Hello,

We hire out camera equipment and need a hand-operated camera crane: a long balanced arm on a wheeled stand, steered by one operator at the tail. Our customers want high shots without paying for a motorised crane. We expect to take 150 a year.

Our cameras with their remote heads weigh 5 to 15 kg. They fix with one 3/8-16 screw, or four 1/4 inch screws on a 50 mm square. We need at least 5 m from the pivot to the camera. The camera mount should travel from 0.5 m or less above the floor to at least 5.5 m, with a full circle of pan. For small studios it must also build to less than 4 m reach.

The camera should stay level within 1 degree as the arm rises, and the operator's monitor must stay upright (our brackets take a 5/8 inch stud with a 1/4-20 thread). With any of our cameras the arm should stay where it is left. Tilt and pan must both lock. Counterweights must interchange with the 1 inch bore plates that we stock.

It works on level studio floors and laid boards, and has to roll over taped-down cables. We want at least 250 mm of height adjustment at the pivot. The wheels must lock.

It travels in a van. Packed, no piece may be longer than 1.5 m or heavier than 25 kg, and two people with hand tools should have it standing in 45 minutes.

Our house rule is that any rope, chain or webbing that carries the load must break at no less than five times its working load.

We can pay about 4,000 euros each, delivered. That matters more to us than the last kilogram.

Regards,
Equipment purchasing

---

**What the reach costs at the tail**

Everything follows from 15 kg held more than 5 m out. I put the head's pivot 5.45 m from the tilt pin and the camera 290 mm beyond it, so the reach is 5.74 m. The linkage that keeps the head level is anchored to the fork, so the boom feels the camera's weight at the head's pivot: 15 × 9.81 × 5.45 = 802 Nm.

The weight rod sits 1.35 m behind the pin. Each kilogram of camera needs 5.45 / 1.35 = 4.04 kg of iron, or 61 kg for the heaviest. I estimate another 41 kg for the empty boom, so 102 kg in all. A longer tail would save iron, but the pin is 1.51 m above the floor. With a 1.6 m tail at 60 degrees up, the rod would be about 120 mm from the floor, and the plates have a radius of 195 mm.

The plates are cast iron, 390 mm across and about 20 kg each, which one person can lift. Two come with the crane and roughly balance it empty; the rest come from the customer's stock. The stainless rod is 25 mm thick and 900 mm long, with 393 mm of room on each side after its collar.

**Keeping a thin tube straight**

The van sets the section length. Six sections, two of 1,050 mm and four of 1,200 mm, make a 6.9 m boom. A spigot left in a section sticks out 150 mm, so the longest packed piece is 1,350 mm.

Carbon tube would save iron, but the price rules it out. I choose one aluminium extrusion for all six sections: 50 × 90 mm, 3.5 mm wall, 2.2 kg/m. Strength isn't the problem. With the stays slack, about 1.4 kNm on the 13,700 mm³ left at the post's bolt hole gives about 100 MPa, against a yield of about 240 MPa. Stiffness is: a 15 kg camera would pull the bare boom down about 150 mm, and the same force sideways would bend it about 370 mm.

A plain 120 mm round tube with a 3 mm wall would still droop about 60 mm. It would add 4 kg ahead of the pin and take three times the van space. So I stay the small tube with wire rope, 5 mm thick for the tail stay and 4 mm for the others. Four top stays run from a king post to nose, middle, rear and tail. Four side stays run from the rear anchor over two spreaders to the middle and nose. Turnbuckles pull the boom straight.

The post's stay bolt is 814 mm above the boom's centre line, so the nose stay rises at about 8 degrees and needs about 1.0 kN to hold the camera. Half that rise would double the pull to 2 kN, above the 1.8 kN that a 9 kN rope may carry at five to one. The tail stay can reach 1.91 kN, which is why it is the thicker rope, of about 14 kN. The post is 28 × 2 mm tube. It would buckle at 3.8 kN even with its head free, against about 1.5 kN from the stays. The spreaders use the same tube.

Each joint has a ribbed spigot with 0.4 mm of play per side. Two M8 screws hold it in one section. On site, one more M8 screw draws the next section flat against it, and an M10 through bolt stops it sliding off. For the short build, two sections and the levelling cable's extension come out. The nose anchor moves to a spare hole, and the reach is 3.34 m.

**Balance and level**

The rigging sits on top of the boom, so its centre of mass is above the tube's centre line. I put the tilt pin 9 mm above that line to match. I estimate that the imbalance stays within 0.2 kg m for cameras of 5 to 15 kg.

The head is kept level by a parallelogram: a cable runs from the top of the fork to the head, 115 mm above both pivots. A rigid rod would have to come apart for the van. A cable coils up, and the overhanging camera keeps it taut. The pull is 147 × 290 / 115 = 370 N with the boom level, and twice that at 60 degrees, where the lever is half as long. That needs a stiff cable, so I use 6 mm strand. The monitor carrier has no such steady pull, so it gets a rigid link.

**Fork, brakes and stand**

The boom turns on a 20 mm steel pin in two 6004 bearings, shut in between two 16 mm cheeks. For the tilt lock, a drum of 30 mm radius on the pin would need 4.6 times the squeeze of pads at 138 mm. So a slotted stainless arc on the boom passes between two brass pads, drawn together by a knob. I estimate that it holds 95 to 170 Nm. At 60 degrees up, the boom's underside lands on a bevel of the fork base.

Pan runs on two 6005 bearings, 40 mm between centres. The tilt brake slips at 170 Nm and the levelling cable rocks the fork with another 43 Nm, so each carries up to about 5.3 kN. The shaft's 60 mm drum is gripped by a slit collar. It is 40 mm high, to lift the raised boom over the leg heads.

Three wheels always stand firmly. A fixed column would be simpler, but gives no height adjustment. I use a tripod whose lower legs slide in 65 mm steps on pins, standing in sockets on a dolly with folding arms. The pivot moves from 1.37 to 1.71 m. The castors are 152 mm, braked, and rated at 170 kg each.

**Making 150 a year**

Six sections a crane come to about 1,000 m of one profile a year, which pays for a die; so do the spigots. The plates justify a casting pattern. Nothing else gets a die or a pattern. Fork, crown, leg heads and anchors are milled from aluminium, so their inside corners are round. Most flat pieces are laser cut; pins, sleeves and bushes are turned. Post, spreaders and legs are stock tube. Castors, bearings, knobs, ropes, turnbuckles, shackles, straps and the nose's stand are bought.

**Order of assembly**

The dolly comes first, then the tripod, which is strapped down. The pan bearings go into the fork base, which bolts to the crown. The pivot section gets its arc, pin and bearings, and the cheeks close round them. The other sections follow, then saddle, post, spreaders, anchors and stays, then levelling cable, head and monitor carrier. With the nose strapped down on a stand, the rod and plates go on and the stays are tensioned, the rear stay last and only until its slack is out.

The stand comes with the crane: a folding steel trestle 1.3 m high, two 20 kg sandbags for its lower rail, and a webbing strap from that rail over the boom. Plates for a 15 kg camera with no camera on lift the nose with about 15 kg, against 40 kg of sand. The strap must break at no less than 2 kN, over 13 times that lift. The model and its list of pieces leave the stand out, so it has to be ordered separately.

**Check against the brief**

- Reach of 5 m: met, 5.74 m. Short build under 4 m: met, 3.34 m.
- Mount from 0.5 to 5.5 m: met, about 0.2 to 6.3 m at the third-shortest of the six leg settings. At the two shortest steps the plates touch a castor or the floor at about 58 and 59 degrees, which still gives over 6 m.
- Full pan: to be tested. There is no stop, but at the shortest legs I estimate only 3 mm between raised boom and leg heads. Tolerances and flex have to be added up, and the pan shaft's drum must grow by twice any shortfall, since lifting a boom at 60 degrees widens the gap by only half the lift.
- Level within 1 degree: missed. I estimate a nod of 1.2 to 1.4 degrees with 15 kg and 2.3 with 5 kg, between level and full lift. Trimming at about 45 degrees splits the error, which helps the 15 kg camera, but a 5 kg one still strays by more than 1 degree. The strand must give way to a rigid rod in sections, carried against sag on swinging links along the boom, since its height above the boom halves by 60 degrees; its stretch and its weight have to be worked out.
- Monitor upright: met, by the link. Camera and plate fittings: met, with a 10 mm hole, four of 6.6 mm on a 50 mm square, and a 25 mm rod. Monitor fitting: missed. The 35 mm body of the 5/8 inch spigot fills its 35 mm socket, so only the thread stands out; the spigot must be longer.
- Stays where it is left: to be tested. Friction must hold 0.2 × 9.81 = 2 Nm, plus what the smallest plate leaves untrimmed; both sides of that sum are still to be done.
- Locks: met for a balanced boom only, which puts about 2 Nm on the tilt brake's 95 and no steady load on the pan lock. Plates for a 15 kg camera with no camera on would overpower the brake and tip the dolly. The nose must be strapped to its ballasted stand, the camera goes on before its plates, and the plates come off first. A plain stand couldn't stop the nose rising.
- Level floors, taped cables: missed for the cables. The narrow base tips on a slope of 5 to 8 degrees. The dolly needs longer arms, or a wheel caught on a cable could tip it; their length has to be worked out, and the plates will meet the castors sooner. At 46 degrees, enough for 5.5 m, they still hang 1.51 − 1.35 × sin 46° − 0.195 = 0.34 m up, above the arms at 0.25 m. Rolling is to be tested with the longer arms. The model that follows doesn't yet have these arms, the levelling rod, the longer monitor spigot or the 5 mm rear stay, and all four hold up its release. Wheel locks: met.
- Height adjustment of 250 mm: met, about 345 mm.
- Pieces under 1.5 m and 25 kg: met, 1,350 mm with the head taken off and the fork unbolted from the crown, and 20 kg for a plate.
- Rigging in 45 minutes: to be tested.
- Ropes at five to one: met for the levelling cable (29 / 0.74 = 39) and the tail, nose and middle stays; open for the rear and side stays. The side stays' set pull has to be worked out, and kept under 9 / 5 = 1.8 kN. Nose and middle stay share 1.91 × cos 27° = 1.7 kN along the boom. Even if the steeper middle stay took it all, it would carry 1.7 / cos 18° = 1.79 kN, just within the 1.8 kN. With 15 kg the tail stay carries up to 1.91 kN, if it takes nearly all of the post's pull. In 4 mm rope I estimate only 4.7 to 4.9. Setting the rear stay to share 500 N would bring that to about 6.4, but no gauge shows that share on site. The 5 mm rope gives 14 / 1.91 = 7.3, and its 11 kN turnbuckle sets the limit, 11 / 1.91 = 5.8. With the tail stay slack, the 4 mm rear stay would carry 1.91 × cos 27° / cos 35° = 2.1 kN, and hold only 4.3 times that. So it is tensioned last, and only until its slack is out; the taut tail stay then keeps most of the pull. A slip there would break the rule, so the rear stay must become 5 mm rope too: 11 / 2.1 = 5.2.
- 4,000 euros: not costed. Pieces, stand and delivery must be priced before release. The single boom profile, stock tube and bought fittings serve it.

design.py (build123d, millimetres) builds the pieces and their assembly, and ends with product, the parts list, where each made piece names the folder of its shop programs. Part 1 of 3:

FILE: design.py
"""Cable-stayed camera crane: a six-section boom in a pan and tilt fork, on a tripod and dolly."""

from math import ceil, copysign, cos, hypot, radians, sin, sqrt, tan
from typing import NamedTuple

from build123d import *


X, Y, Z = Vector(1, 0, 0), Vector(0, 1, 0), Vector(0, 0, 1)
UPWARD, DOWNWARD = (Align.CENTER, Align.CENTER, Align.MIN), (Align.CENTER, Align.CENTER, Align.MAX)
SIDES = (-1, 1)
EDGE = 0.5  # chamfer on turned ends
TUBE_PLAY, BAR_PLAY = 0.3, 0.4  # room for the tolerance of drawn tube, and of an extrusion
PITCH = {5: 0.8, 6: 1, 8: 1.25, 10: 1.5, 12: 1.75}
CLEAR = {5: 5.5, 6: 6.6, 8: 9, 10: 10.5, 12: 13}
ALU = "aluminium 6061-T6"
STEEL, SHAFT_STEEL, STAINLESS = "free-cutting steel 11SMnPb30", "steel C45", "stainless steel 304"
BRASS, IRON = "brass C360", "cast iron"

TILT, TILT_STOP, TILT_FLOOR = 33, 60, -15
TRIPOD_TURN, CASTOR_TURN = -48, -13
LIFT = 250  # the tripod comes off the dolly before its legs are set or folded

# Dolly; its narrow base is for level floors only, and tips on a slope of 5 to 8 degrees
WHEEL_D, WHEEL_W, CASTOR_H, CASTOR_TRAIL, CASTOR_R = 152, 48, 190, 56, 395
CASTOR_BLOCK_L, CASTOR_BLOCK_W, CASTOR_BLOCK_H, CASTOR_BLOCK_R, CASTOR_BLOCK_FLOOR = 70, 50, 57, 380, 25
BLOCK_BOLT_R = (358, 388)
ARM_FROM, ARM_TO, ARM_W, ARM_H = 52, 465, 30, 35
ARM_PIVOT_R, ARM_KNOB_R, ARM_FOLD = 70, 114, 105
DOLLY_R, DOLLY_END_W, DOLLY_T = 140, 56, 8
SOCKET_D, SOCKET_DEPTH = 20, 16
KNOB_SEAT_D, KNOB_SEAT_DEPTH = 22.3, 4  # an open arm is locked by its knob's hub in a seat of the top plate
ARM_Z = CASTOR_H + CASTOR_BLOCK_FLOOR + ARM_H / 2
ARM_TOP = ARM_Z + ARM_H / 2

# Tripod; a leg's stations are measured down from its hinge. The dolly's sockets hold the splay; off the dolly it ends with the braces flat
SPLAY, SPLAY_MOST, SPLAY_FOLDED, LEG_L, HINGE_R = 21, 31, 3, 1063, 56
CROWN_D, CROWN_H, CROWN_LUG_W, CROWN_LUG_R, HINGE_WASHER = 60, 36, 24, 72, 2
LEG_HEAD_W, LEG_HEAD_T, LEG_HEAD_L, LEG_HEAD_NECK, LEG_BOLT_AT = 66, 52, 85, 28, 65
LEG_BOLT_Y, LEG_CAP_L, LEG_CAP_GAP = 27, 40, 1
UPPER_D, LOWER_D, LEG_WALL = 42, 35, 3
UPPER_FROM, UPPER_TO, LOWER_L, LOWER_TO = 40, 790, 600, 1010
COLLAR_D, COLLAR_AT, COLLAR_L, COLLAR_BOSS, COLLAR_BOSS_W, LEG_KNOB_AT = 52, 700, 60, 34, 22, 735
LUG_W, LUG_H, LUG_OUT = 10, 26, 45
SLEEVE_D, SLEEVE_L, SLEEVE_BORE = 60, 72, 37
BUSH_D, BUSH_FLANGE, BUSH_L = 56, 10, 20
PIN_D, PIN_AT, PIN_PITCH, PIN_STEPS = 8, 801, 65, range(-2, 4)
GUIDE_AT, KEYWAY_W, KEYWAY_DEPTH, LEG_IN, LEG_OUT = 748, 5.3, 1.8, -135, 200  # a screw in a keyway keeps the lower tube in line and captive
FOOT_PLUG, FOOT_FLANGE, FOOT_CONE, FOOT_END_D, FOOT_THREAD_L = 30, 6, 10, 22, 22
FOOT_TIP_D, SPINDLE_FROM, SPINDLE_L = 15, 21, 100  # the levelling spindles screw out by one step of the pins
PEG_AT, PEG_D, PEG_L, PEG_WASHER = 995, 10, 25, 2
BRACE_L, BRACE_W, BRACE_T, BRACE_PLAY = 360, 24, 6, 0.1
HUB_D, HUB_T, HUB_CORE, HUB_PIVOT_R = 96, 8, 26, 34
STRAP_W, STRAP_T, STRAP_LEAN, STRAP_FREE = 25, 1.5, 26, 130
BUCKLE_TAB, BUCKLE_AT, BUCKLE_L = 2, 22, 28
INSIDE_R = 6.5  # inside corners of milled outlines
SLEEVE_AT = COLLAR_AT + COLLAR_L
FOOT_R = HINGE_R + LEG_L * sin(radians(SPLAY))
HINGE_Z = ARM_TOP - SOCKET_DEPTH + FOOT_TIP_D / 2 + LEG_L * cos(radians(SPLAY))
CROWN_TOP = HINGE_Z + CROWN_H / 2

# Fork
PAN_BEARING, TILT_BEARING = (25, 32, 47, 12), (20, 27, 42, 12)  # 6005 and 6004: bore, inner ring, outside, width
FLANGE_D, FLANGE_T, SHOULDER_H, REGISTER_L, PAN_THREAD_D, PAN_THREAD_L, DOWEL_R, DOWEL_DEPTH = 60, 40, 1, 9, 20, 12, 22, 12
BASE_L, FORK_W, BASE_H, BASE_BORE, BASE_DROP = 84, 74, 52, 41, 162
BASE_SCREW_X = (-30, -10, 10, 30)
CHEEK_T, CHEEK_R, EAR_W = 16, 46, 32
PANEL_AT, PANEL_L, PANEL_W, PANEL_R, PANEL_DEPTH = -105, 120, 56, INSIDE_R, 3
LEVEL_RISE, LINK_RISE = 115, 80  # cranks of the head's and the monitor's parallelograms
BAR_D, BAR_NECK_D, BAR_NECK_L = 14, 12, 9  # the necks take stock rigging eyes for a 12 mm pin
ARC_R, ARC_W, ARC_T, ARC_SLOT, ARC_OVERRUN = 138, 44, 4, 9, 2
RIVET_D, ARC_RIVETS = 5, [(side * ARC_R, z) for side in SIDES for z in (-18, 6)]
PAD_W, PAD_T, PAD_ABOVE = 22, 8, 11
THRUST_BEARING = (21, 4, 8.2)  # outside, height and bore of an AXK 0821 between its washers, under both brake knobs
CLAMP_T, CLAMP_BORE, CLAMP_SLIT, CLAMP_EARS, CLAMP_REACH, PAN_KNOB_AT = 14, FLANGE_D + 0.15, 5, 46, 110, 100
CLAMP_SCREWS = [(33, side * 24) for side in SIDES]
BUBBLE, BUBBLE_AT = (15, 8), (-70, 13)  # a round spirit level on the collar's far ear
BASE_Z = CROWN_TOP + FLANGE_T + SHOULDER_H
PIVOT_Z = BASE_Z + BASE_H + BASE_DROP
CHEEK_DROP = BASE_DROP + BASE_H + CLAMP_T
PAD_BELOW = BASE_DROP - ARC_R - 0.5  # the pads reach the base, which keeps them from turning
TILT_PIN_L, TILT_JOURNAL_D = FORK_W + 2 * TILT_BEARING[3], TILT_BEARING[0] + 0.01  # k5

# Boom; stations are measured from the pivot toward the nose, heights from the tube's centre line
BOOM_W, BOOM_H, BOOM_WALL, BOOM_R = 50, 90, 3.5, 20
AXIS_RISE = 9  # tilt pin and head axle lie above the centre line, so that tube and plates offset the rigging on top
ENDS = (-1380, -330, 720, 1920, 3120, 4320, 5520)
JOINTS, JOINT_BOLT = ENDS[1:-1], 40
SPIGOT_SCREWS, JOINT_SCREW = (40, 135), -60  # from the joint; they clamp the spigot flat to the near wall of both sections
WINDOW_D, WINDOW_PITCH, WINDOW_COUNT = 40, 200, 17
WINDOWS = [ENDS[3] + WINDOW_PITCH * (n + 0.5) for n in range(WINDOW_COUNT)]
SPIGOT_L, SPIGOT_WALL, RIB_T, RIB_W = 300, 6, 12, 20
SPIGOT_W, SPIGOT_H = (size - 2 * (BOOM_WALL + BAR_PLAY) for size in (BOOM_W, BOOM_H))
SPIGOT_R = BOOM_R - BOOM_WALL - BAR_PLAY
SEAT_W, SEAT_DEPTH = 36.6, 5  # groove under the monitor block, on the boom's round back
TOP = BOOM_H / 2

# Rigging
POST_AT, SPREADER_AT, NOSE_EYE_AT, MID_EYE_AT, REAR_EYE_AT, TAIL_EYE_AT = 260, 340, 5390, 2520, -800, -1225
SHORT_BY = ENDS[5] - ENDS[3]  # the short build leaves out two sections and the level extension
SHORT_EYE_AT = MID_EYE_AT + SHORT_BY  # there the nose anchor moves to this hole and takes the three middle stays
SPAR_D, SPAR_WALL, POST_L, POST_EYE = 28, 2, 790, 33
POST_FOOT_FLANGE, POST_FOOT_L, POST_BOLT_Z = 6, 45, 36
SADDLE_ROOF, SADDLE_H, SADDLE_W, SADDLE_L, SADDLE_STEM_W, SADDLE_STEM_L = 6, 36, 110, 50, 66, 100
SPREADER_ROOT, SPREADER_L, SPREADER_SCREW, SPREADER_EYE, CAP_H = 28, 330, 44, 340, 12
STAY_PLATE_L, STAY_PLATE_W, STAY_PLATE_T = 90, 22, 3
STAY_DIPS = (11, 29)  # the front and rear pair of plates hang along the joint pull of their two stays
POST_SLOT_W, POST_SLOT_L, POST_SLOT_DROP = 4 * STAY_PLATE_T + 0.4, 46, 5
WING_Y, WING_W, WING_T, WING_L, WING_PAD_W = 46, 26, 8, 60, 56
WING_SEAT_W, WING_DROP = 46.8, 12  # the groove straddles the boom's back and keys the anchors against turning
ANCHOR_L, ANCHOR_H, ANCHOR_EAR = 50, 38, 15
SHACKLE_D, SHACKLE_GAP, SHACKLE_L = 8, 16, 36
TANG_D, TANG_H, TANG_EYE, TANG_L = 24, 20, 24, 34
RING_RISE, TURNBUCKLE_L, JAW_W = 17, 230, 20
STAY_D = (4, 4, 5, 4, 4, 4, 4, 4)  # bare ropes to nose, middle, tail and rear, then the side stays; the tail's carries the most
ROPE_D, FERRULE_L = 5, 70  # a side stay in its jacket
STRAND_D, SWAGE_D, SWAGE_L, EYE_D, EYE_T, EYE_FLAT, LEVEL_FORK_W = 6, 12, 100, 25, 8, 42, 20
SADDLE_TOP = TOP + SADDLE_ROOF
SPREADER_Z = SADDLE_TOP - SADDLE_H / 2
POST_Z = SADDLE_TOP + POST_FOOT_FLANGE
STAY_Z = POST_Z + POST_L - POST_EYE
LEVEL_Y = (BAR_NECK_L - FORK_W) / 2

# Counterweight; the rod takes standard 1 inch plates
ROD_AT, ROD_D, ROD_L, ROD_HOLE = -1350, 25, 900, 25.2
PLUG_L, PLUG_SCREW = 60, 18
PLATE_D, PLATE_T, PLATE_WEB, PLATE_RIM, PLATE_HUB_D, PLATE_BORE, PLATE_DRAFT = 390, 36, 26, 40, 84, 25.5, 3
GRIP_OUT, GRIP_CENTRE, GRIP_R, GRIP_CORNER = 158, 168, 92, 12
LOCK_D, LOCK_L, LOCK_SCREW_AT = 48, 32, 22

# Head
HEAD_AT, HEAD_RISE, HEAD_CHEEK_T, HEAD_CHEEK_W = 5450, 92, 10, 26
HEAD_FROM, HEAD_NECK_W, HEAD_MOUNT, HEAD_PAD_L, HEAD_PAD_W, HEAD_T = 85, 130, 290, 150, 190, 8
HEAD_SCREW_X, HEAD_WINDOW_X, HEAD_WINDOW = (120, 200), 135, 56
HEAD_BUSH_D, HEAD_BUSH_FLANGE_D, HEAD_BUSH_L = 18, 26, 8
HEAD_BUSH_FLANGE = (FORK_W - BOOM_W) / 2 - BAR_PLAY
MOUNT_SQUARE = 50  # four 1/4 inch screws round one 3/8-16 UNC

# Monitor carrier
MONITOR_AT, MONITOR_Z, MONITOR_BOLT = -950, 60, 32
MONITOR_BLOCK_L, MONITOR_BLOCK_W, MONITOR_BLOCK_H, MONITOR_BLOCK_NOSE = 66, 60, 30, 15
LEVER_T, LEVER_W, LEVER_BOSS_D, LEVER_DROP, LEVER_FOOT_W = 12, 26, 50, 125, 34
MONITOR_ARM_L, MONITOR_ARM_W, MONITOR_ARM_H, MONITOR_ARM_Z, MONITOR_ARM_SCREW = 250, 20, 25, 45, 6.5
MONITOR_POST_D, MONITOR_POST_L, MONITOR_SOCKET, MONITOR_KNOB, SPIGOT_5_8 = 28, 260, 35, 18, 15.9
MONITOR_AXLE_D, STUD_D, LINK_D, LINK_WASHER = 16, 20, 16, 2
ROD_END_L, ROD_END_W, ROD_END_NECK, ROD_END_OUT = 48, 14, 20, 30
LINK_Y = FORK_W / 2 + CHEEK_T
LINK_L = hypot(MONITOR_AT, MONITOR_Z - AXIS_RISE)
STUD_L = LINK_Y + MONITOR_BLOCK_W / 2


class Bore(NamedTuple):
    """A hole: its mouth, its way into the piece, and whether it is left drilled, tapped, reamed or flat-bottomed."""
    at: tuple
    along: Vector
    d: float
    depth: float
    kind: str = "drill"


def across(x, z, d, width, kind="drill"):
    return Bore((x, -width / 2, z), Y, d, width, kind)


def upright(x, y, d, top, depth, kind="drill"):
    return Bore((x, y, top), -Z, d, depth, kind)


def turned_by(angle, hole):
    return hole._replace(at=tuple(Vector(hole.at).rotate(Axis.Z, angle)), along=hole.along.rotate(Axis.Z, angle))


def drill(holes):
    for hole in holes:
        with Locations(Plane(hole.at, z_dir=hole.along)):
            Cylinder(hole.d / 2, hole.depth, align=UPWARD, mode=Mode.SUBTRACT)
            if hole.kind == "tap":
                pitch = PITCH[hole.d]
                Cylinder((hole.d - pitch) / 2, hole.depth + 2 * pitch, align=UPWARD, mode=Mode.SUBTRACT)


def stepped(*steps, edge=EDGE):
    """Diameters and lengths from z = 0 upward, with both ends chamfered."""
    z = 0
    for d, length in steps:
        with Locations((0, 0, z)):
            Cylinder(d / 2, length, align=UPWARD)
        z += length
    rims = edges().filter_by(GeomType.CIRCLE).sort_by(Axis.Z)
    chamfer([rims[0], rims[-1]], edge)


def tube(d, wall, length, holes):
    with BuildPart() as p:
        with BuildSketch():
            Circle(d / 2)
            Circle(d / 2 - wall, mode=Mode.SUBTRACT)
        extrude(amount=length)
        drill(holes)
    return p.part


def ring(d, bore, length, holes=()):
    with BuildPart() as p:
        stepped((d, length))
        Hole(bore / 2)
        drill(holes)
    return p.part


def oval_tube(w, h, r, wall, length, holes, windows, rib=()):
    with BuildPart() as p:
        with BuildSketch(Plane.YZ):
            RectangleRounded(w, h, r)
            RectangleRounded(w - 2 * wall, h - 2 * wall, r - wall, mode=Mode.SUBTRACT)
            if rib:
                Polygon(*rib, align=None)
        extrude(amount=length)
        drill(holes + [across(x, 0, WINDOW_D, w) for x in windows])
    return p.part


def star(core_d, lug_w, lug_r):
    """Outline of a core with three lugs."""
    with BuildSketch() as s:
        Circle(core_d / 2)
        with PolarLocations(lug_r / 2, 3):
            Rectangle(lug_r, lug_w)
        fillet([v for v in s.vertices() if abs(hypot(v.X, v.Y) - core_d / 2) < 0.01 and abs(v.Y) > 1], INSIDE_R)
        fillet([v for v in s.vertices() if hypot(v.X, v.Y) > lug_r], 2)
    return s.sketch


# ---------------------------------------------------------------- boom

def section_holes(n):
    """The small holes of section n, counted from the tail; x runs back from its front end."""
    rear, front = ENDS[n], ENDS[n + 1]
    bolts = [a - JOINT_BOLT for a in JOINTS] + [POST_AT, SPREADER_AT, NOSE_EYE_AT, SHORT_EYE_AT, MID_EYE_AT, REAR_EYE_AT, TAIL_EYE_AT, MONITOR_AT - MONITOR_BOLT]
    holes = [upright(front - a, 0, CLEAR[10], TOP, BOOM_H) for a in bolts]
    holes += [across(front - ROD_AT, 0, ROD_HOLE, BOOM_W), across(front, AXIS_RISE, TILT_BEARING[0], BOOM_W, "ream"), across(front - HEAD_AT, AXIS_RISE, HEAD_BUSH_D, BOOM_W, "ream")]
    holes += [Bore((front - a - b, -BOOM_W / 2, 0), Y, CLEAR[8], BOOM_WALL) for a in JOINTS for b in (*SPIGOT_SCREWS, JOINT_SCREW)]
    holes += [Bore((front - a, BOOM_W / 2, AXIS_RISE + z), -Y, RIVET_D + 0.1, BOOM_WALL) for a, z in ARC_RIVETS]
    holes += [Bore((front - ROD_AT + side * PLUG_SCREW, 0, -TOP), Z, CLEAR[6], BOOM_WALL) for side in SIDES]
    return [hole for hole in holes if 0 < hole.at[0] < front - rear]


def section_windows(n):
    return [ENDS[n + 1] - a for a in WINDOWS if ENDS[n] < a < ENDS[n + 1]]


def boom_section(n):
    return oval_tube(BOOM_W, BOOM_H, BOOM_R, BOOM_WALL, ENDS[n + 1] - ENDS[n], section_holes(n), section_windows(n))


def make_tail_section():
    return boom_section(0)


def make_pivot_section():
    return boom_section(1)


def make_plain_section():
    return boom_section(2)


def make_middle_section():
    return boom_section(3)


def make_front_section():
    return boom_section(4)


def make_nose_section():
    return boom_section(5)


SPIGOT_WINDOWS = [(SPIGOT_L + side * WINDOW_PITCH) / 2 for side in SIDES]
SPIGOT_HOLES = [upright(SPIGOT_L / 2 + JOINT_BOLT, BAR_PLAY, CLEAR[10], SPIGOT_H / 2, SPIGOT_H),
                *[Bore((SPIGOT_L / 2 - a, -SPIGOT_W / 2, 0), Y, 8, RIB_T, "tap") for a in (*SPIGOT_SCREWS, JOINT_SCREW)]]
SPIGOT_RIB = [(y - SPIGOT_W / 2, side * (RIB_W / 2 + RIB_T - y)) for y, side in ((SPIGOT_WALL - 1, -1), (RIB_T, -1), (RIB_T, 1), (SPIGOT_WALL - 1, 1))]


def make_spigot():  # its rib takes the clamp screws' threads
    return oval_tube(SPIGOT_W, SPIGOT_H, SPIGOT_R, SPIGOT_WALL, SPIGOT_L, SPIGOT_HOLES, SPIGOT_WINDOWS, SPIGOT_RIB)


# Two screws draw the plug down onto the tube's floor, where its cross hole is in line with the tube's
PLUG_HOLES = [across(0, BAR_PLAY, ROD_HOLE + BAR_PLAY, SPIGOT_W, "flat"), Bore((PLUG_L / 2, 0, BAR_PLAY), -X, 8, PLUG_L / 2 - ROD_D / 2 + 1, "tap")]
PLUG_TAPS = [Bore((side * PLUG_SCREW, 0, -SPIGOT_H / 2), Z, 6, 15, "tap") for side in SIDES]


def make_tail_plug():
    with BuildPart() as p:
        with BuildSketch(Plane.YZ):
            RectangleRounded(SPIGOT_W, SPIGOT_H, SPIGOT_R)
        extrude(amount=PLUG_L / 2, both=True)
        drill(PLUG_HOLES + PLUG_TAPS)
    return p.part


# ---------------------------------------------------------------- rigging

SADDLE_SLOT = BOOM_W + 2 * BAR_PLAY
SADDLE_BOLTS = [Bore((x, 0, SADDLE_H / 2 - SADDLE_ROOF), Z, CLEAR[10], SADDLE_ROOF) for x in (0, SPREADER_AT - POST_AT)]
SADDLE_SOCKETS = [Bore((0, side * SADDLE_W / 2, 0), -side * Y, SPAR_D + TUBE_PLAY, SADDLE_W / 2 - SPREADER_ROOT, "flat") for side in SIDES]
SADDLE_SCREW_HOLES = [Bore((end * SADDLE_L / 2, side * SPREADER_SCREW, 0), -end * X, d, (SADDLE_L - SPAR_D) / 2 + 1, kind)
                      for side in SIDES for end, d, kind in ((-1, CLEAR[6], "drill"), (1, 6, "tap"))]


def make_saddle():
    with BuildPart() as p:
        with BuildSketch() as s:
            Rectangle(SADDLE_L, SADDLE_W)
            Rectangle(SADDLE_STEM_L, SADDLE_STEM_W, align=(Align.MIN, Align.CENTER))
            fillet(s.vertices(), INSIDE_R)
        extrude(amount=SADDLE_H / 2, both=True)
        with Locations((0, 0, SADDLE_H / 2 - SADDLE_ROOF)):
            Box(2 * SADDLE_STEM_L, SADDLE_SLOT, SADDLE_H, align=DOWNWARD, mode=Mode.SUBTRACT)
        drill(SADDLE_BOLTS + SADDLE_SOCKETS + SADDLE_SCREW_HOLES)
    return p.part


POST_FOOT_D = SPAR_D - 2 * SPAR_WALL - TUBE_PLAY
POST_FOOT_TAP = Bore((0, 0, 0), Z, 10, 27, "tap")
POST_FOOT_CROSS = across(0, POST_FOOT_FLANGE + POST_BOLT_Z, CLEAR[6], POST_FOOT_D)


def make_post_foot():
    with BuildPart() as p:
        stepped((SPAR_D + 8, POST_FOOT_FLANGE), (POST_FOOT_D, POST_FOOT_L))
        drill([POST_FOOT_TAP, POST_FOOT_CROSS])
    return p.part


POST_HOLES = [across(0, POST_BOLT_Z, CLEAR[6], SPAR_D), across(0, POST_L - POST_EYE, CLEAR[8], SPAR_D)]
SPREADER_HOLES = [across(0, SPREADER_EYE - SPREADER_ROOT, CLEAR[6], SPAR_D), turned_by(90, across(0, SPREADER_SCREW - SPREADER_ROOT, CLEAR[6], SPAR_D))]
POST_SLOT_AT = (0, 0, POST_L - POST_EYE - POST_SLOT_DROP)

def make_king_post():  # the stay plates hang in its slot, and pull on its centre line
    with BuildPart() as p:
        add(tube(SPAR_D, SPAR_WALL, POST_L, POST_HOLES))
        with BuildSketch(Plane(POST_SLOT_AT, x_dir=Z, z_dir=X)):
            SlotOverall(POST_SLOT_L, POST_SLOT_W)
        extrude(amount=SPAR_D, both=True, mode=Mode.SUBTRACT)
    return p.part


def make_spreader():
    return tube(SPAR_D, SPAR_WALL, SPREADER_L, SPREADER_HOLES)


def flat_link(length, width, thickness, hole_d):
    with BuildPart() as p:
        with BuildSketch():
            with Locations((length / 2, 0)):
                SlotCenterToCenter(length, width)
            with Locations((0, 0), (length, 0)):
                Circle(hole_d / 2, mode=Mode.SUBTRACT)
        extrude(amount=thickness)
    return p.part


def make_stay_plate():
    return flat_link(STAY_PLATE_L, STAY_PLATE_W, STAY_PLATE_T, 8.4)


def anchor_holes(height, ear, d):
    return [upright(0, 0, CLEAR[10], height, height), *[upright(0, side * WING_Y, d, ear - WING_DROP, ear) for side in SIDES]]


WING_HOLES, ANCHOR_HOLES = anchor_holes(WING_T, WING_T, CLEAR[6]), anchor_holes(ANCHOR_H, ANCHOR_EAR, SHACKLE_D + 0.4)


def eared_outline(length):
    with BuildSketch() as s:
        RectangleRounded(length, WING_PAD_W, 3)
        SlotCenterToCenter(2 * WING_Y, WING_W, rotation=90)
        fillet([v for v in s.vertices() if abs(v.X) < WING_W / 2 + 1 and abs(v.Y) < WING_Y - 1], INSIDE_R)
    return s.sketch

def eared_block(length, height, ear, holes):
    """A block that straddles the boom's back, at z = 0, with a low ear each side for the side stays."""
    with BuildPart() as p:
        with BuildSketch(Plane.XY.offset(-WING_DROP)):
            RectangleRounded(length, WING_PAD_W, 3)
        extrude(amount=WING_DROP + height)
        with BuildSketch(Plane.XY.offset(-WING_DROP)):
            add(eared_outline(length))
        extrude(amount=ear)
        Box(length, WING_SEAT_W, WING_DROP, align=DOWNWARD, mode=Mode.SUBTRACT)
        drill(holes)
    return p.part


def make_wing_plate():
    return eared_block(WING_L, WING_T, WING_T, WING_HOLES)


def make_anchor_block():
    return eared_block(ANCHOR_L, ANCHOR_H, ANCHOR_EAR, ANCHOR_HOLES)


TANG_BOLT = upright(0, 0, CLEAR[10], TANG_H, TANG_H)
TANG_CROSS = across(TANG_EYE, TANG_H / 2, CLEAR[6], WING_T)


def make_stay_tang():
    with BuildPart() as p:
        with BuildSketch() as s:
            Circle(TANG_D / 2)
            Rectangle(TANG_L, WING_T, align=(Align.MIN, Align.CENTER))
            fillet([v for v in s.vertices() if 0 < v.X < TANG_D / 2], INSIDE_R)
            fillet(s.vertices().group_by(Axis.X)[-1], 2)
        extrude(amount=TANG_H)
        drill([TANG_BOLT, TANG_CROSS])
    return p.part


# ---------------------------------------------------------------- counterweight

ROD_NOTCH = Bore((0, -ROD_D / 2, ROD_L / 2), Y, 8.2, 2.5)  # takes the lock knob's tip


def make_weight_rod():
    with BuildPart() as p:
        stepped((ROD_D, ROD_L), edge=2)
        drill([ROD_NOTCH])
        with Locations(Plane(ROD_NOTCH.at, z_dir=Y).offset(ROD_NOTCH.depth)):
            Cone(ROD_NOTCH.d / 2, 0, 0.3 * ROD_NOTCH.d, align=UPWARD, mode=Mode.SUBTRACT)
    return p.part


def plate_casting():
    rim, hub, face, web = PLATE_D / 2 - PLATE_RIM, PLATE_HUB_D / 2, PLATE_T / 2, PLATE_WEB / 2
    slope = face - web
    with BuildPart() as p:
        with BuildSketch(Plane.XZ) as s:
            Polygon((0, 0), (PLATE_D / 2, 0), (PLATE_D / 2 - 1, face), (rim, face), (rim - slope, web),
                    (hub + slope, web), (hub, face), (0, face), align=None)
            fillet([v for v in s.vertices() if v.X > 0 and v.Y > 0], 7)
        revolve(axis=Axis.Z)
        with BuildSketch(mode=Mode.PRIVATE) as grips:
            with PolarLocations(GRIP_CENTRE, 3, start_angle=60):
                Circle(GRIP_R)
            Circle(GRIP_OUT, mode=Mode.INTERSECT)
            fillet([v for v in grips.vertices() if abs(hypot(v.X, v.Y) - GRIP_OUT) < 0.01], GRIP_CORNER)
        extrude(grips.sketch, amount=face + 1, taper=-PLATE_DRAFT, mode=Mode.SUBTRACT)
        mirror(about=Plane.XY)
    return p.part


PLATE_HOLES = [upright(0, 0, PLATE_BORE, PLATE_T / 2, PLATE_T)]


def make_weight_plate():
    with BuildPart() as p:
        add(plate_casting())
        drill(PLATE_HOLES)
    return p.part


LOCK_HOLES = [Bore((0, LOCK_D / 2, LOCK_SCREW_AT), -Y, 8, (LOCK_D - ROD_D) / 2 + 1, "tap")]


def make_weight_collar():
    return ring(LOCK_D, ROD_HOLE, LOCK_L, LOCK_HOLES)


# ---------------------------------------------------------------- head

HEAD_CHEEK_TAPS = [Bore((-x, HEAD_RISE, HEAD_CHEEK_T / 2), -Y, 5, 13, "tap") for x in HEAD_SCREW_X]
HEAD_CHEEK_HOLES = [upright(0, y, CLEAR[8], HEAD_CHEEK_T, HEAD_CHEEK_T) for y in (0, LEVEL_RISE)]


def make_head_cheek():
    half, nose = HEAD_CHEEK_W / 2, HEAD_SCREW_X[1] + 20
    with BuildPart() as p:
        with BuildSketch() as s:
            Polygon((half, -2 * half), (half, LEVEL_RISE + half), (-half, LEVEL_RISE + half), (-half, 2 * half), (-HEAD_FROM, HEAD_RISE),
                    (-nose, HEAD_RISE), (-nose, HEAD_RISE - 2 * half), (-HEAD_SCREW_X[0], HEAD_RISE - 4 * half), (-half, -2 * half), align=None)
            fillet(s.vertices(), 8)
        extrude(amount=HEAD_CHEEK_T)
        drill(HEAD_CHEEK_HOLES + HEAD_CHEEK_TAPS)
    return p.part


HEAD_SCREW_Y = (FORK_W + HEAD_CHEEK_T) / 2
HEAD_PLATE_HOLES = [*[upright(-x, side * HEAD_SCREW_Y, CLEAR[5], HEAD_T, HEAD_T) for x in HEAD_SCREW_X for side in SIDES],
                    *[upright(-HEAD_MOUNT + i * MOUNT_SQUARE / 2, k * MOUNT_SQUARE / 2, CLEAR[6], HEAD_T, HEAD_T) for i in SIDES for k in SIDES]]


def make_head_plate():
    with BuildPart() as p:
        with BuildSketch() as s:
            with Locations((-HEAD_MOUNT, 0)):
                Rectangle(HEAD_PAD_L, HEAD_PAD_W)
                Rectangle(HEAD_MOUNT - HEAD_FROM, HEAD_NECK_W, align=(Align.MIN, Align.CENTER))
            fillet(s.vertices(), 14)
            with Locations((-HEAD_WINDOW_X, 0)):
                RectangleRounded(HEAD_WINDOW, HEAD_WINDOW, 10, mode=Mode.SUBTRACT)
            with Locations((-HEAD_MOUNT, 0)):
                Circle(5, mode=Mode.SUBTRACT)  # clears the 3/8-16 UNC screw of a camera head
        extrude(amount=HEAD_T)
        drill(HEAD_PLATE_HOLES)
    return p.part


def end_taps(length, d=8):
    return [Bore((0, 0, 0), Z, d, 2 * d + 2, "tap"), Bore((0, 0, length), -Z, d, 2 * d + 2, "tap")]


def tapped_bar(holes, *steps):
    with BuildPart() as p:
        stepped(*steps)
        drill(holes)
    return p.part


def make_head_axle():
    return tapped_bar(end_taps(FORK_W), (BAR_D - 0.1, FORK_W))


def make_head_bush():
    with BuildPart() as p:
        stepped((HEAD_BUSH_FLANGE_D, HEAD_BUSH_FLANGE), (HEAD_BUSH_D + 0.04, HEAD_BUSH_L))
        Hole(BAR_D / 2)
    return p.part


def make_tie_bar():
    return tapped_bar(end_taps(FORK_W), (BAR_D, FORK_W - BAR_NECK_L), (BAR_NECK_D - 0.08, BAR_NECK_L))


# ---------------------------------------------------------------- monitor carrier

MONITOR_BLOCK_FACE = MONITOR_BLOCK_W - 0.4
MONITOR_BLOCK_X = MONITOR_BLOCK_L / 2 - MONITOR_BLOCK_NOSE
MONITOR_BLOCK_TAP = Bore((MONITOR_BOLT, 0, 0), Z, 10, 23, "tap")
MONITOR_BLOCK_PIVOT = across(0, MONITOR_Z - TOP, MONITOR_AXLE_D, MONITOR_BLOCK_FACE, "ream")


def make_monitor_block():
    with BuildPart() as p:
        with Locations((MONITOR_BLOCK_X, 0, -SEAT_DEPTH)):
            Box(MONITOR_BLOCK_L, MONITOR_BLOCK_FACE, MONITOR_BLOCK_H + SEAT_DEPTH, align=UPWARD)
            fillet(p.edges().filter_by(Axis.Z), 3)
            Box(MONITOR_BLOCK_L, SEAT_W, SEAT_DEPTH, align=UPWARD, mode=Mode.SUBTRACT)
        drill([MONITOR_BLOCK_TAP, MONITOR_BLOCK_PIVOT])
    return p.part


def make_monitor_axle():
    return tapped_bar(end_taps(MONITOR_BLOCK_W), (MONITOR_AXLE_D - 0.06, MONITOR_BLOCK_W))


LEVER_HOLES = [*[upright(0, y, CLEAR[8], LEVER_T, LEVER_T) for y in (0, LINK_RISE)],
               *[upright(0, MONITOR_ARM_Z + side * MONITOR_ARM_SCREW, CLEAR[6], LEVER_T, LEVER_T) for side in SIDES]]


def make_monitor_lever():
    half, top = LEVER_W / 2, LINK_RISE + LEVER_W / 2
    with BuildPart() as p:
        with BuildSketch() as s:
            Polygon((-half, top), (-half, -LEVER_DROP / 2), (half - LEVER_FOOT_W, -LEVER_DROP), (half, -LEVER_DROP), (half, top), align=None)
            Circle(LEVER_BOSS_D / 2)
            fillet([v for v in s.vertices() if abs(v.Y) > 1], 6)
        extrude(amount=LEVER_T)
        drill(LEVER_HOLES)
    return p.part


MONITOR_POST_X = MONITOR_ARM_L - MONITOR_POST_D / 2
MONITOR_ARM_HOLES = [upright(MONITOR_POST_X, 0, CLEAR[8], MONITOR_ARM_H / 2, MONITOR_ARM_H),
                     *[Bore((0, 0, side * MONITOR_ARM_SCREW), X, 6, 17, "tap") for side in SIDES]]


def make_monitor_arm():
    with BuildPart() as p:
        Box(MONITOR_ARM_L, MONITOR_ARM_W, MONITOR_ARM_H, align=(Align.MIN, Align.CENTER, Align.CENTER))
        drill(MONITOR_ARM_HOLES)
    return p.part


# The socket takes a 5/8 inch (16 mm) spigot for a monitor
MONITOR_POST_HOLES = [Bore((0, 0, 0), Z, 8, 18, "tap"), upright(0, 0, 16, MONITOR_POST_L, MONITOR_SOCKET)]
MONITOR_POST_CROSS = Bore((0, MONITOR_POST_D / 2, MONITOR_POST_L - MONITOR_KNOB), -Y, 5, 7, "tap")


def make_monitor_post():
    return tapped_bar([*MONITOR_POST_HOLES, MONITOR_POST_CROSS], (MONITOR_POST_D, MONITOR_POST_L))


LINK_ROD_L = round(LINK_L - 2 * ROD_END_OUT)
LINK_ROD_HOLES = end_taps(LINK_ROD_L, 10)


def make_link_stud():
    return tapped_bar(end_taps(STUD_L), (STUD_D, STUD_L))


def make_link_rod():
    return tapped_bar(LINK_ROD_HOLES, (LINK_D, LINK_ROD_L))


# ---------------------------------------------------------------- fork

CHEEK_SCREWS = [(x, -BASE_DROP - BASE_H / 2) for x in BASE_SCREW_X] + [(0, LEVEL_RISE)]
COUNTERBORE_D, COUNTERBORE_DEPTH = 14, 8.5
CHEEK_HOLES = [upright(x, y, CLEAR[8], 0, CHEEK_T) for x, y in CHEEK_SCREWS]
CHEEK_COUNTERBORES = [Bore((x, y, -CHEEK_T), Z, COUNTERBORE_D, COUNTERBORE_DEPTH, "flat") for x, y in CHEEK_SCREWS]
CHEEK_SEAT = upright(0, 0, TILT_BEARING[2], 0, TILT_BEARING[3], "ream")
CHEEK_RELIEF = upright(0, 0, 34, 0, TILT_BEARING[3] + 1, "flat")
FAR_CHEEK_HOLES = [upright(0, -ARC_R, 8.2, 0, CHEEK_T), upright(0, LINK_RISE, 8, 0, CHEEK_T, "tap")]


def cheek(holes):
    """The inner face lies at z = 0, the pivot at the origin."""
    with BuildPart() as p:
        with BuildSketch() as s:
            Circle(CHEEK_R)
            Rectangle(BASE_L, CHEEK_DROP, align=(Align.CENTER, Align.MAX))
            with Locations((0, LEVEL_RISE / 2)):
                SlotCenterToCenter(LEVEL_RISE, EAR_W, rotation=90)
            fillet([v for v in s.vertices() if abs(hypot(v.X, v.Y) - CHEEK_R) < 0.01 and abs(v.Y) > 1], 12)
            fillet(s.vertices().group_by(Axis.Y)[0], 3)
        extrude(amount=-CHEEK_T)
        drill([*CHEEK_HOLES, *CHEEK_COUNTERBORES, CHEEK_SEAT, CHEEK_RELIEF, *holes])
    return p.part


def make_near_cheek():
    with BuildPart() as p:
        add(cheek([]))
        with BuildSketch(Plane.XY.offset(-CHEEK_T)):
            with Locations((0, PANEL_AT)):
                RectangleRounded(PANEL_W, PANEL_L, PANEL_R)
        extrude(amount=PANEL_DEPTH, mode=Mode.SUBTRACT)
    return p.part


def make_far_cheek():
    return cheek(FAR_CHEEK_HOLES)


BASE_THROUGH = upright(0, 0, BASE_BORE, BASE_H, BASE_H, "flat")
BASE_SEATS = [Bore((0, 0, z), way, PAN_BEARING[2] - 0.02, PAN_BEARING[3], "ream") for z, way in ((BASE_H, -Z), (0, Z))]  # 47 N7
BASE_HOLES = [*[Bore((x, side * FORK_W / 2, BASE_H / 2), -side * Y, 8, 14, "tap") for x in BASE_SCREW_X for side in SIDES],
              *[Bore((x, y, 0), Z, 6, 14, "tap") for x, y in CLAMP_SCREWS]]
# At the top of its tilt the boom's underside lies on a bevel of the base
STOP_X = (BASE_DROP * cos(radians(TILT_STOP)) - TOP - AXIS_RISE) / sin(radians(TILT_STOP))
STOP_DEPTH = (BASE_L / 2 - STOP_X) * tan(radians(TILT_STOP))


def make_fork_base():
    with BuildPart() as p:
        with BuildSketch(Plane.XZ):
            Polygon((0, 0), (BASE_L / 2, 0), (BASE_L / 2, BASE_H - STOP_DEPTH), (STOP_X, BASE_H), (0, BASE_H), align=None)
            mirror(about=Plane.YZ)
        extrude(amount=FORK_W / 2, both=True)
        drill([BASE_THROUGH, *BASE_SEATS, *BASE_HOLES])
    return p.part


CLAMP_THROUGH = Bore((0, 0, 0), Z, CLAMP_BORE, CLAMP_T, "flat")
CLAMP_FIXINGS = [Bore((x, y, 0), Z, *size) for size in ((11, 6.5, "flat"), (CLEAR[6], CLAMP_T)) for x, y in CLAMP_SCREWS]
CLAMP_EAR_HOLES = [Bore((-PAN_KNOB_AT, side * CLAMP_EARS / 2, CLAMP_T / 2), -side * Y, d, (CLAMP_EARS - CLAMP_SLIT) / 2, kind)
                   for side, d, kind in ((-1, 8.5, "drill"), (1, 8, "tap"))]


def clamp_outline():
    with BuildSketch() as s:
        Rectangle(BASE_L, FORK_W - 1)
        Rectangle(CLAMP_REACH, CLAMP_EARS, align=(Align.MAX, Align.CENTER))
        fillet(s.vertices(), INSIDE_R)
    return s.sketch


def make_pan_collar():  # the knob draws it shut round the pan shaft's drum
    with BuildPart() as p:
        with BuildSketch():
            add(clamp_outline())
            Rectangle(CLAMP_REACH, CLAMP_SLIT, align=(Align.MAX, Align.CENTER), mode=Mode.SUBTRACT)
        extrude(amount=CLAMP_T)
        drill([CLAMP_THROUGH, *CLAMP_FIXINGS, *CLAMP_EAR_HOLES])
    return p.part


# The pan shaft's flange is the drum that the pan collar grips; its height lets the fully raised boom pan over the leg heads
PAN_SHAFT_TAP = Bore((0, 0, 0), Z, 12, 24, "tap")
PAN_SHAFT_DOWEL = upright(0, DOWEL_R, 6, REGISTER_L + FLANGE_T, FLANGE_T, "ream")
PAN_THREAD_PITCH, RELIEF_D, RELIEF_L = 1, 18.4, 2
PAN_SHAFT_STEPS = [(PAN_BEARING[0] - 0.1, REGISTER_L), (FLANGE_D, FLANGE_T), (PAN_BEARING[1] - 1, SHOULDER_H),
                   (PAN_BEARING[0] + 0.01, BASE_H - 1), (RELIEF_D, RELIEF_L), (PAN_THREAD_D, PAN_THREAD_L - RELIEF_L)]


def make_pan_shaft():
    return tapped_bar([PAN_SHAFT_TAP, PAN_SHAFT_DOWEL], *PAN_SHAFT_STEPS)


PAN_SLEEVE_L, PAN_SLEEVE_BORE = BASE_H - 2 * PAN_BEARING[3], PAN_BEARING[0] + 0.2
TILT_SPACER_L, TILT_SPACER_BORE = (FORK_W - BOOM_W) / 2 - BAR_PLAY, TILT_BEARING[0] + 0.2


def make_pan_sleeve():
    return ring(PAN_BEARING[1], PAN_SLEEVE_BORE, PAN_SLEEVE_L)


def make_tilt_pin():
    journal = (TILT_JOURNAL_D, (TILT_PIN_L - BOOM_W) / 2)
    return tapped_bar([], journal, (TILT_BEARING[0] + 0.06, BOOM_W), journal)


def make_tilt_spacer():
    return ring(TILT_BEARING[1], TILT_SPACER_BORE, TILT_SPACER_L)


ARC_HOLES = [upright(x, y, RIVET_D + 0.1, ARC_T, ARC_T) for x, y in ARC_RIVETS]


def make_brake_arc():
    overrun = TILT_STOP + ARC_OVERRUN  # the slot's ends stay clear of the knob's stud
    with BuildPart() as p:
        with BuildSketch():
            with BuildLine(mode=Mode.PRIVATE):
                band = CenterArc((0, 0), ARC_R, 180, 180)
                slot = CenterArc((0, 0), ARC_R, 270 - overrun, 2 * overrun)
            SlotArc(band, ARC_W)
            SlotArc(slot, ARC_SLOT, mode=Mode.SUBTRACT)
        extrude(amount=ARC_T)
        drill(ARC_HOLES)
    return p.part


INNER_PAD_HOLES = [across(0, 0, 8, PAD_T, "tap")]
OUTER_PAD_HOLES = [across(0, 0, 8.2, PAD_T)]


def brake_pad(holes):
    with BuildPart() as p:
        with Locations((0, 0, -PAD_BELOW)):
            Box(PAD_W, PAD_T, PAD_BELOW + PAD_ABOVE, align=UPWARD)
        drill(holes)
    return p.part


def make_inner_pad():
    return brake_pad(INNER_PAD_HOLES)


def make_outer_pad():
    return brake_pad(OUTER_PAD_HOLES)


# ---------------------------------------------------------------- tripod

THIRDS = (0, 120, 240)
CROWN_HOLES = [upright(0, 0, CLEAR[12], CROWN_H / 2, CROWN_H), upright(0, DOWEL_R, 6.1, CROWN_H / 2, DOWEL_DEPTH)]
CROWN_REGISTER = upright(0, 0, PAN_BEARING[0], CROWN_H / 2, REGISTER_L + 1, "flat")
CROWN_HINGES = [turned_by(angle, across(HINGE_R, 0, 10.2, CROWN_LUG_W)) for angle in THIRDS]


def make_crown():
    with BuildPart() as p:
        extrude(star(CROWN_D, CROWN_LUG_W, CROWN_LUG_R), amount=CROWN_H / 2, both=True)
        drill([*CROWN_HOLES, CROWN_REGISTER, *CROWN_HINGES])
    return p.part


LEG_HEAD_SLOT = CROWN_LUG_W + 2 * HINGE_WASHER
LEG_HEAD_HINGE = across(0, 0, 10.2, LEG_HEAD_W)
LEG_HEAD_HOLES = [Bore((LEG_HEAD_T / 2, side * LEG_BOLT_Y, -LEG_BOLT_AT), -X, CLEAR[6], LEG_HEAD_T / 2) for side in SIDES]
LEG_HEAD_SOCKET = Bore((0, 0, -LEG_HEAD_L), Z, UPPER_D, LEG_HEAD_L - UPPER_FROM, "flat")
LEG_CAP_T = LEG_HEAD_T / 2 - LEG_CAP_GAP

LEG_CAP_SEAT = LEG_HEAD_SOCKET._replace(depth=LEG_CAP_L)
LEG_CAP_TAPS = [Bore((-LEG_CAP_GAP, side * LEG_BOLT_Y, -LEG_BOLT_AT), -X, 6, LEG_CAP_T, "tap") for side in SIDES]


def leg_head_outline():
    nose, half = CROWN_H / 2, LEG_HEAD_T / 2
    with BuildSketch(Plane.XZ) as s:
        Polygon((-nose + 2, nose), (-half, -UPPER_FROM), (-half, -LEG_HEAD_L), (half, -LEG_HEAD_L), (half, -UPPER_FROM), (nose - 2, nose), align=None)
        fillet(s.vertices().group_by(Axis.Y)[-1], nose - 2)
        fillet(s.vertices().group_by(Axis.Y)[0], 2)
    return s.sketch


def make_leg_head():
    with BuildPart() as p:
        extrude(leg_head_outline(), amount=LEG_HEAD_W / 2, both=True)
        with Locations((0, 0, -LEG_HEAD_NECK)):
            Box(LEG_HEAD_T, LEG_HEAD_SLOT, LEG_HEAD_L, align=UPWARD, mode=Mode.SUBTRACT)
        with Locations((-LEG_HEAD_T / 2, 0, -UPPER_FROM)):
            Box(LEG_HEAD_T, LEG_HEAD_W, LEG_HEAD_L, align=DOWNWARD, mode=Mode.SUBTRACT)
        drill([LEG_HEAD_HINGE, *LEG_HEAD_HOLES, LEG_HEAD_SOCKET])
    return p.part


def make_leg_cap():  # two screws draw it toward the leg head, round the tube
    with BuildPart() as p:
        with Locations((-LEG_CAP_GAP - LEG_CAP_T / 2, 0, -LEG_HEAD_L)):
            Box(LEG_CAP_T, LEG_HEAD_W, LEG_CAP_L, align=UPWARD)
        drill([LEG_CAP_SEAT, *LEG_CAP_TAPS])
    return p.part


UPPER_HOLES = [Bore((side * UPPER_D / 2, 0, UPPER_TO - at), -side * X, CLEAR[d], 2 * LEG_WALL) for side, at, d in ((1, LEG_KNOB_AT, 8), (-1, GUIDE_AT, 5))]

LOWER_HOLES = [*[across(0, LOWER_TO - PIN_AT + n * PIN_PITCH, PIN_D + 0.2, LOWER_D) for n in PIN_STEPS],
               Bore((LOWER_D / 2, 0, LOWER_TO - PEG_AT), -X, 8.2, 2 * LEG_WALL)]
KEYWAY_AT, KEYWAY_L = (-LOWER_D / 2, 0, LOWER_TO - GUIDE_AT + (LEG_IN + LEG_OUT) / 2), LEG_OUT - LEG_IN + KEYWAY_W


def make_upper_tube():
    return tube(UPPER_D, LEG_WALL, UPPER_TO - UPPER_FROM, UPPER_HOLES)


def make_lower_tube():
    with BuildPart() as p:
        add(tube(LOWER_D, LEG_WALL, LOWER_L, LOWER_HOLES))
        with BuildSketch(Plane(KEYWAY_AT, x_dir=Z, z_dir=X)):
            SlotOverall(KEYWAY_L, KEYWAY_W)
        extrude(amount=KEYWAY_DEPTH, mode=Mode.SUBTRACT)
    return p.part


COLLAR_BORE = Bore((0, 0, -COLLAR_L), Z, UPPER_D + TUBE_PLAY, COLLAR_L, "flat")
COLLAR_HOLES = [across(-LUG_OUT, -LUG_H / 2, CLEAR[6], LUG_W), Bore((COLLAR_BOSS, 0, COLLAR_AT - LEG_KNOB_AT), -X, 8, COLLAR_BOSS - UPPER_D / 2 + 1, "tap"),
                Bore((-COLLAR_D / 2, 0, COLLAR_AT - GUIDE_AT), X, 5, (COLLAR_D - UPPER_D) / 2 + 1, "tap")]


def make_brace_collar():
    with BuildPart() as p:
        with BuildSketch() as body:
            Circle(COLLAR_D / 2)
            Rectangle(COLLAR_BOSS, COLLAR_BOSS_W, align=(Align.MIN, Align.CENTER))
            fillet([v for v in body.vertices() if 0 < v.X < COLLAR_BOSS and abs(v.Y) > 1], INSIDE_R + 2)
            fillet(body.vertices().group_by(Axis.X)[-1], 2)
        extrude(amount=-COLLAR_L)
        with BuildSketch() as lug:
            add(body.sketch)
            Rectangle(LUG_OUT + BRACE_W / 2, LUG_W, align=(Align.MAX, Align.CENTER))
            fillet([v for v in lug.vertices() if -LUG_OUT < v.X < 0], INSIDE_R + 2)
        extrude(amount=-LUG_H)
        drill([COLLAR_BORE, *COLLAR_HOLES])
    return p.part


SLEEVE_BORES = [upright(0, 0, SLEEVE_BORE, SLEEVE_L, SLEEVE_L, "flat"), upright(0, 0, UPPER_D + TUBE_PLAY, SLEEVE_L, UPPER_TO - SLEEVE_AT, "flat"),
                Bore((0, 0, 0), Z, UPPER_D, BUSH_L + 0.5, "flat")]
SLEEVE_HOLES = [across(0, SLEEVE_AT + SLEEVE_L - PIN_AT, PIN_D + 0.2, SLEEVE_D)]


def make_leg_sleeve():
    with BuildPart() as p:
        stepped((SLEEVE_D, SLEEVE_L), edge=2)
        drill(SLEEVE_BORES + SLEEVE_HOLES)
    return p.part


BUSH_BORE = LOWER_D + TUBE_PLAY


def make_leg_bush():
    with BuildPart() as p:
        stepped((BUSH_D, BUSH_FLANGE), (UPPER_D + 0.05, BUSH_L))
        Hole(BUSH_BORE / 2)
    return p.part


FOOT_D = LOWER_D - 2 * LEG_WALL - TUBE_PLAY
FOOT_END = FOOT_FLANGE + FOOT_CONE
FOOT_TAP = Bore((0, 0, -FOOT_END), Z, 12, FOOT_THREAD_L, "tap")
FOOT_BORE = upright(0, 0, CLEAR[12], FOOT_PLUG, FOOT_PLUG + FOOT_END - FOOT_THREAD_L)
FOOT_HOLES = [Bore((0, FOOT_D / 2, LOWER_TO - PEG_AT), -Y, 8, (FOOT_D - CLEAR[12]) / 2 + 1.5, "tap")]


def make_foot():
    with BuildPart() as p:
        with BuildSketch(Plane.XZ):
            Polygon((0, -FOOT_END), (FOOT_END_D / 2, -FOOT_END), (LOWER_D / 2, -FOOT_FLANGE), (LOWER_D / 2, 0), (FOOT_D / 2, 0),
                    (FOOT_D / 2, FOOT_PLUG - EDGE), (FOOT_D / 2 - EDGE, FOOT_PLUG), (0, FOOT_PLUG), align=None)
        revolve(axis=Axis.Z)
        drill([FOOT_TAP, FOOT_BORE, *FOOT_HOLES])
    return p.part


def make_brace():
    return flat_link(BRACE_L, BRACE_W, BRACE_T, CLEAR[6])


HUB_HOLES = [turned_by(angle, across(HUB_PIVOT_R, 0, CLEAR[6], LUG_W)) for angle in THIRDS]


def make_brace_hub():
    with BuildPart() as p:
        extrude(star(HUB_CORE, LUG_W, HUB_PIVOT_R + BRACE_W / 2), amount=LUG_H / 2, both=True)
        with Locations((0, 0, LUG_H / 2)):
            Cylinder(HUB_D / 2, HUB_T, align=UPWARD)
        drill(HUB_HOLES)
    return p.part


# ---------------------------------------------------------------- dolly

FOLDS = (0, -ARM_FOLD, ARM_FOLD)  # the two rear arms swing in beside the front one
KNOB_SEATS = [turned_by(angle, upright(ARM_KNOB_R, 0, KNOB_SEAT_D, DOLLY_T, KNOB_SEAT_DEPTH, "flat")) for angle in THIRDS]


def make_dolly_plate():
    corners = [Vector(DOLLY_R, side * DOLLY_END_W / 2).rotate(Axis.Z, angle) for angle in THIRDS for side in SIDES]
    with BuildPart() as p:
        with BuildSketch() as s:
            Polygon(*corners, align=None)
            fillet(s.vertices(), 10)
            with PolarLocations(ARM_PIVOT_R, 3):
                Circle(CLEAR[10] / 2, mode=Mode.SUBTRACT)
            with Locations((ARM_KNOB_R, 0)):
                Circle(CLEAR[8] / 2, mode=Mode.SUBTRACT)
            for angle, fold in zip(THIRDS[1:], FOLDS[1:]):  # slots for the knobs' studs
                with BuildLine(mode=Mode.PRIVATE):
                    slot = CenterArc(Vector(ARM_PIVOT_R, 0).rotate(Axis.Z, angle), ARM_KNOB_R - ARM_PIVOT_R, angle, fold)
                SlotArc(slot, CLEAR[8], mode=Mode.SUBTRACT)
        extrude(amount=DOLLY_T)
        drill(KNOB_SEATS)
    return p.part


SOCKET_R = round(FOOT_R - (SOCKET_D - FOOT_TIP_D) / 2 + 0.1, 1)  # the foot bears on the socket's outer side
ARM_SOCKET = upright(SOCKET_R, 0, SOCKET_D, ARM_H / 2, SOCKET_DEPTH, "flat")
ARM_HOLES = [upright(ARM_PIVOT_R, 0, CLEAR[10], ARM_H / 2, ARM_H), Bore((ARM_KNOB_R, 0, -ARM_H / 2), Z, CLEAR[8], 15),
             upright(ARM_KNOB_R, 0, 8, ARM_H / 2, ARM_H - 12, "tap"),
             *[across(r, 0, CLEAR[8], ARM_W) for r in BLOCK_BOLT_R]]


def make_dolly_arm():
    with BuildPart() as p:
        with Locations(((ARM_FROM + ARM_TO) / 2, 0, 0)):
            Box(ARM_TO - ARM_FROM, ARM_W, ARM_H)
        drill([ARM_SOCKET, *ARM_HOLES])
    return p.part


CASTOR_SLOT = ARM_W + BAR_PLAY
CASTOR_TAP = upright(CASTOR_R - CASTOR_BLOCK_R, 0, 12, CASTOR_BLOCK_FLOOR, CASTOR_BLOCK_FLOOR, "tap")  # for the castor's M12 stem
CASTOR_BLOCK_HOLES = [across(r - CASTOR_BLOCK_R, ARM_Z - CASTOR_H, CLEAR[8], CASTOR_BLOCK_W) for r in BLOCK_BOLT_R]


def make_castor_block():
    with BuildPart() as p:
        Box(CASTOR_BLOCK_L, CASTOR_BLOCK_W, CASTOR_BLOCK_H, align=UPWARD)
        with Locations((0, 0, CASTOR_BLOCK_FLOOR)):
            Box(CASTOR_BLOCK_L, CASTOR_SLOT, CASTOR_BLOCK_H, align=UPWARD, mode=Mode.SUBTRACT)
        drill([CASTOR_TAP, *CASTOR_BLOCK_HOLES])
    return p.part


# ---------------------------------------------------------------- bought parts

def screw(d, length, head_d, head_h, key, shoulder=(0, 0), dome=0):
    with BuildPart() as p:
        Cylinder(head_d / 2, head_h, align=UPWARD)
        fillet(p.edges().sort_by(Axis.Z)[-1], dome or d / 12)
        Cylinder(d / 2, length, align=DOWNWARD)
        if shoulder[0]:
            Cylinder(shoulder[0] / 2, shoulder[1], align=DOWNWARD)
        with BuildSketch(Plane.XY.offset(head_h)):
            RegularPolygon(key / 2, 6, major_radius=False)
        extrude(amount=-head_h / 2, mode=Mode.SUBTRACT)
    return p.part

def cap_screw(d, length):  # ISO 4762
    head_d, key = {5: (8.5, 4), 6: (10, 5), 8: (13, 6), 10: (16, 8), 12: (18, 10)}[d]
    return screw(d, length, head_d, d, key)
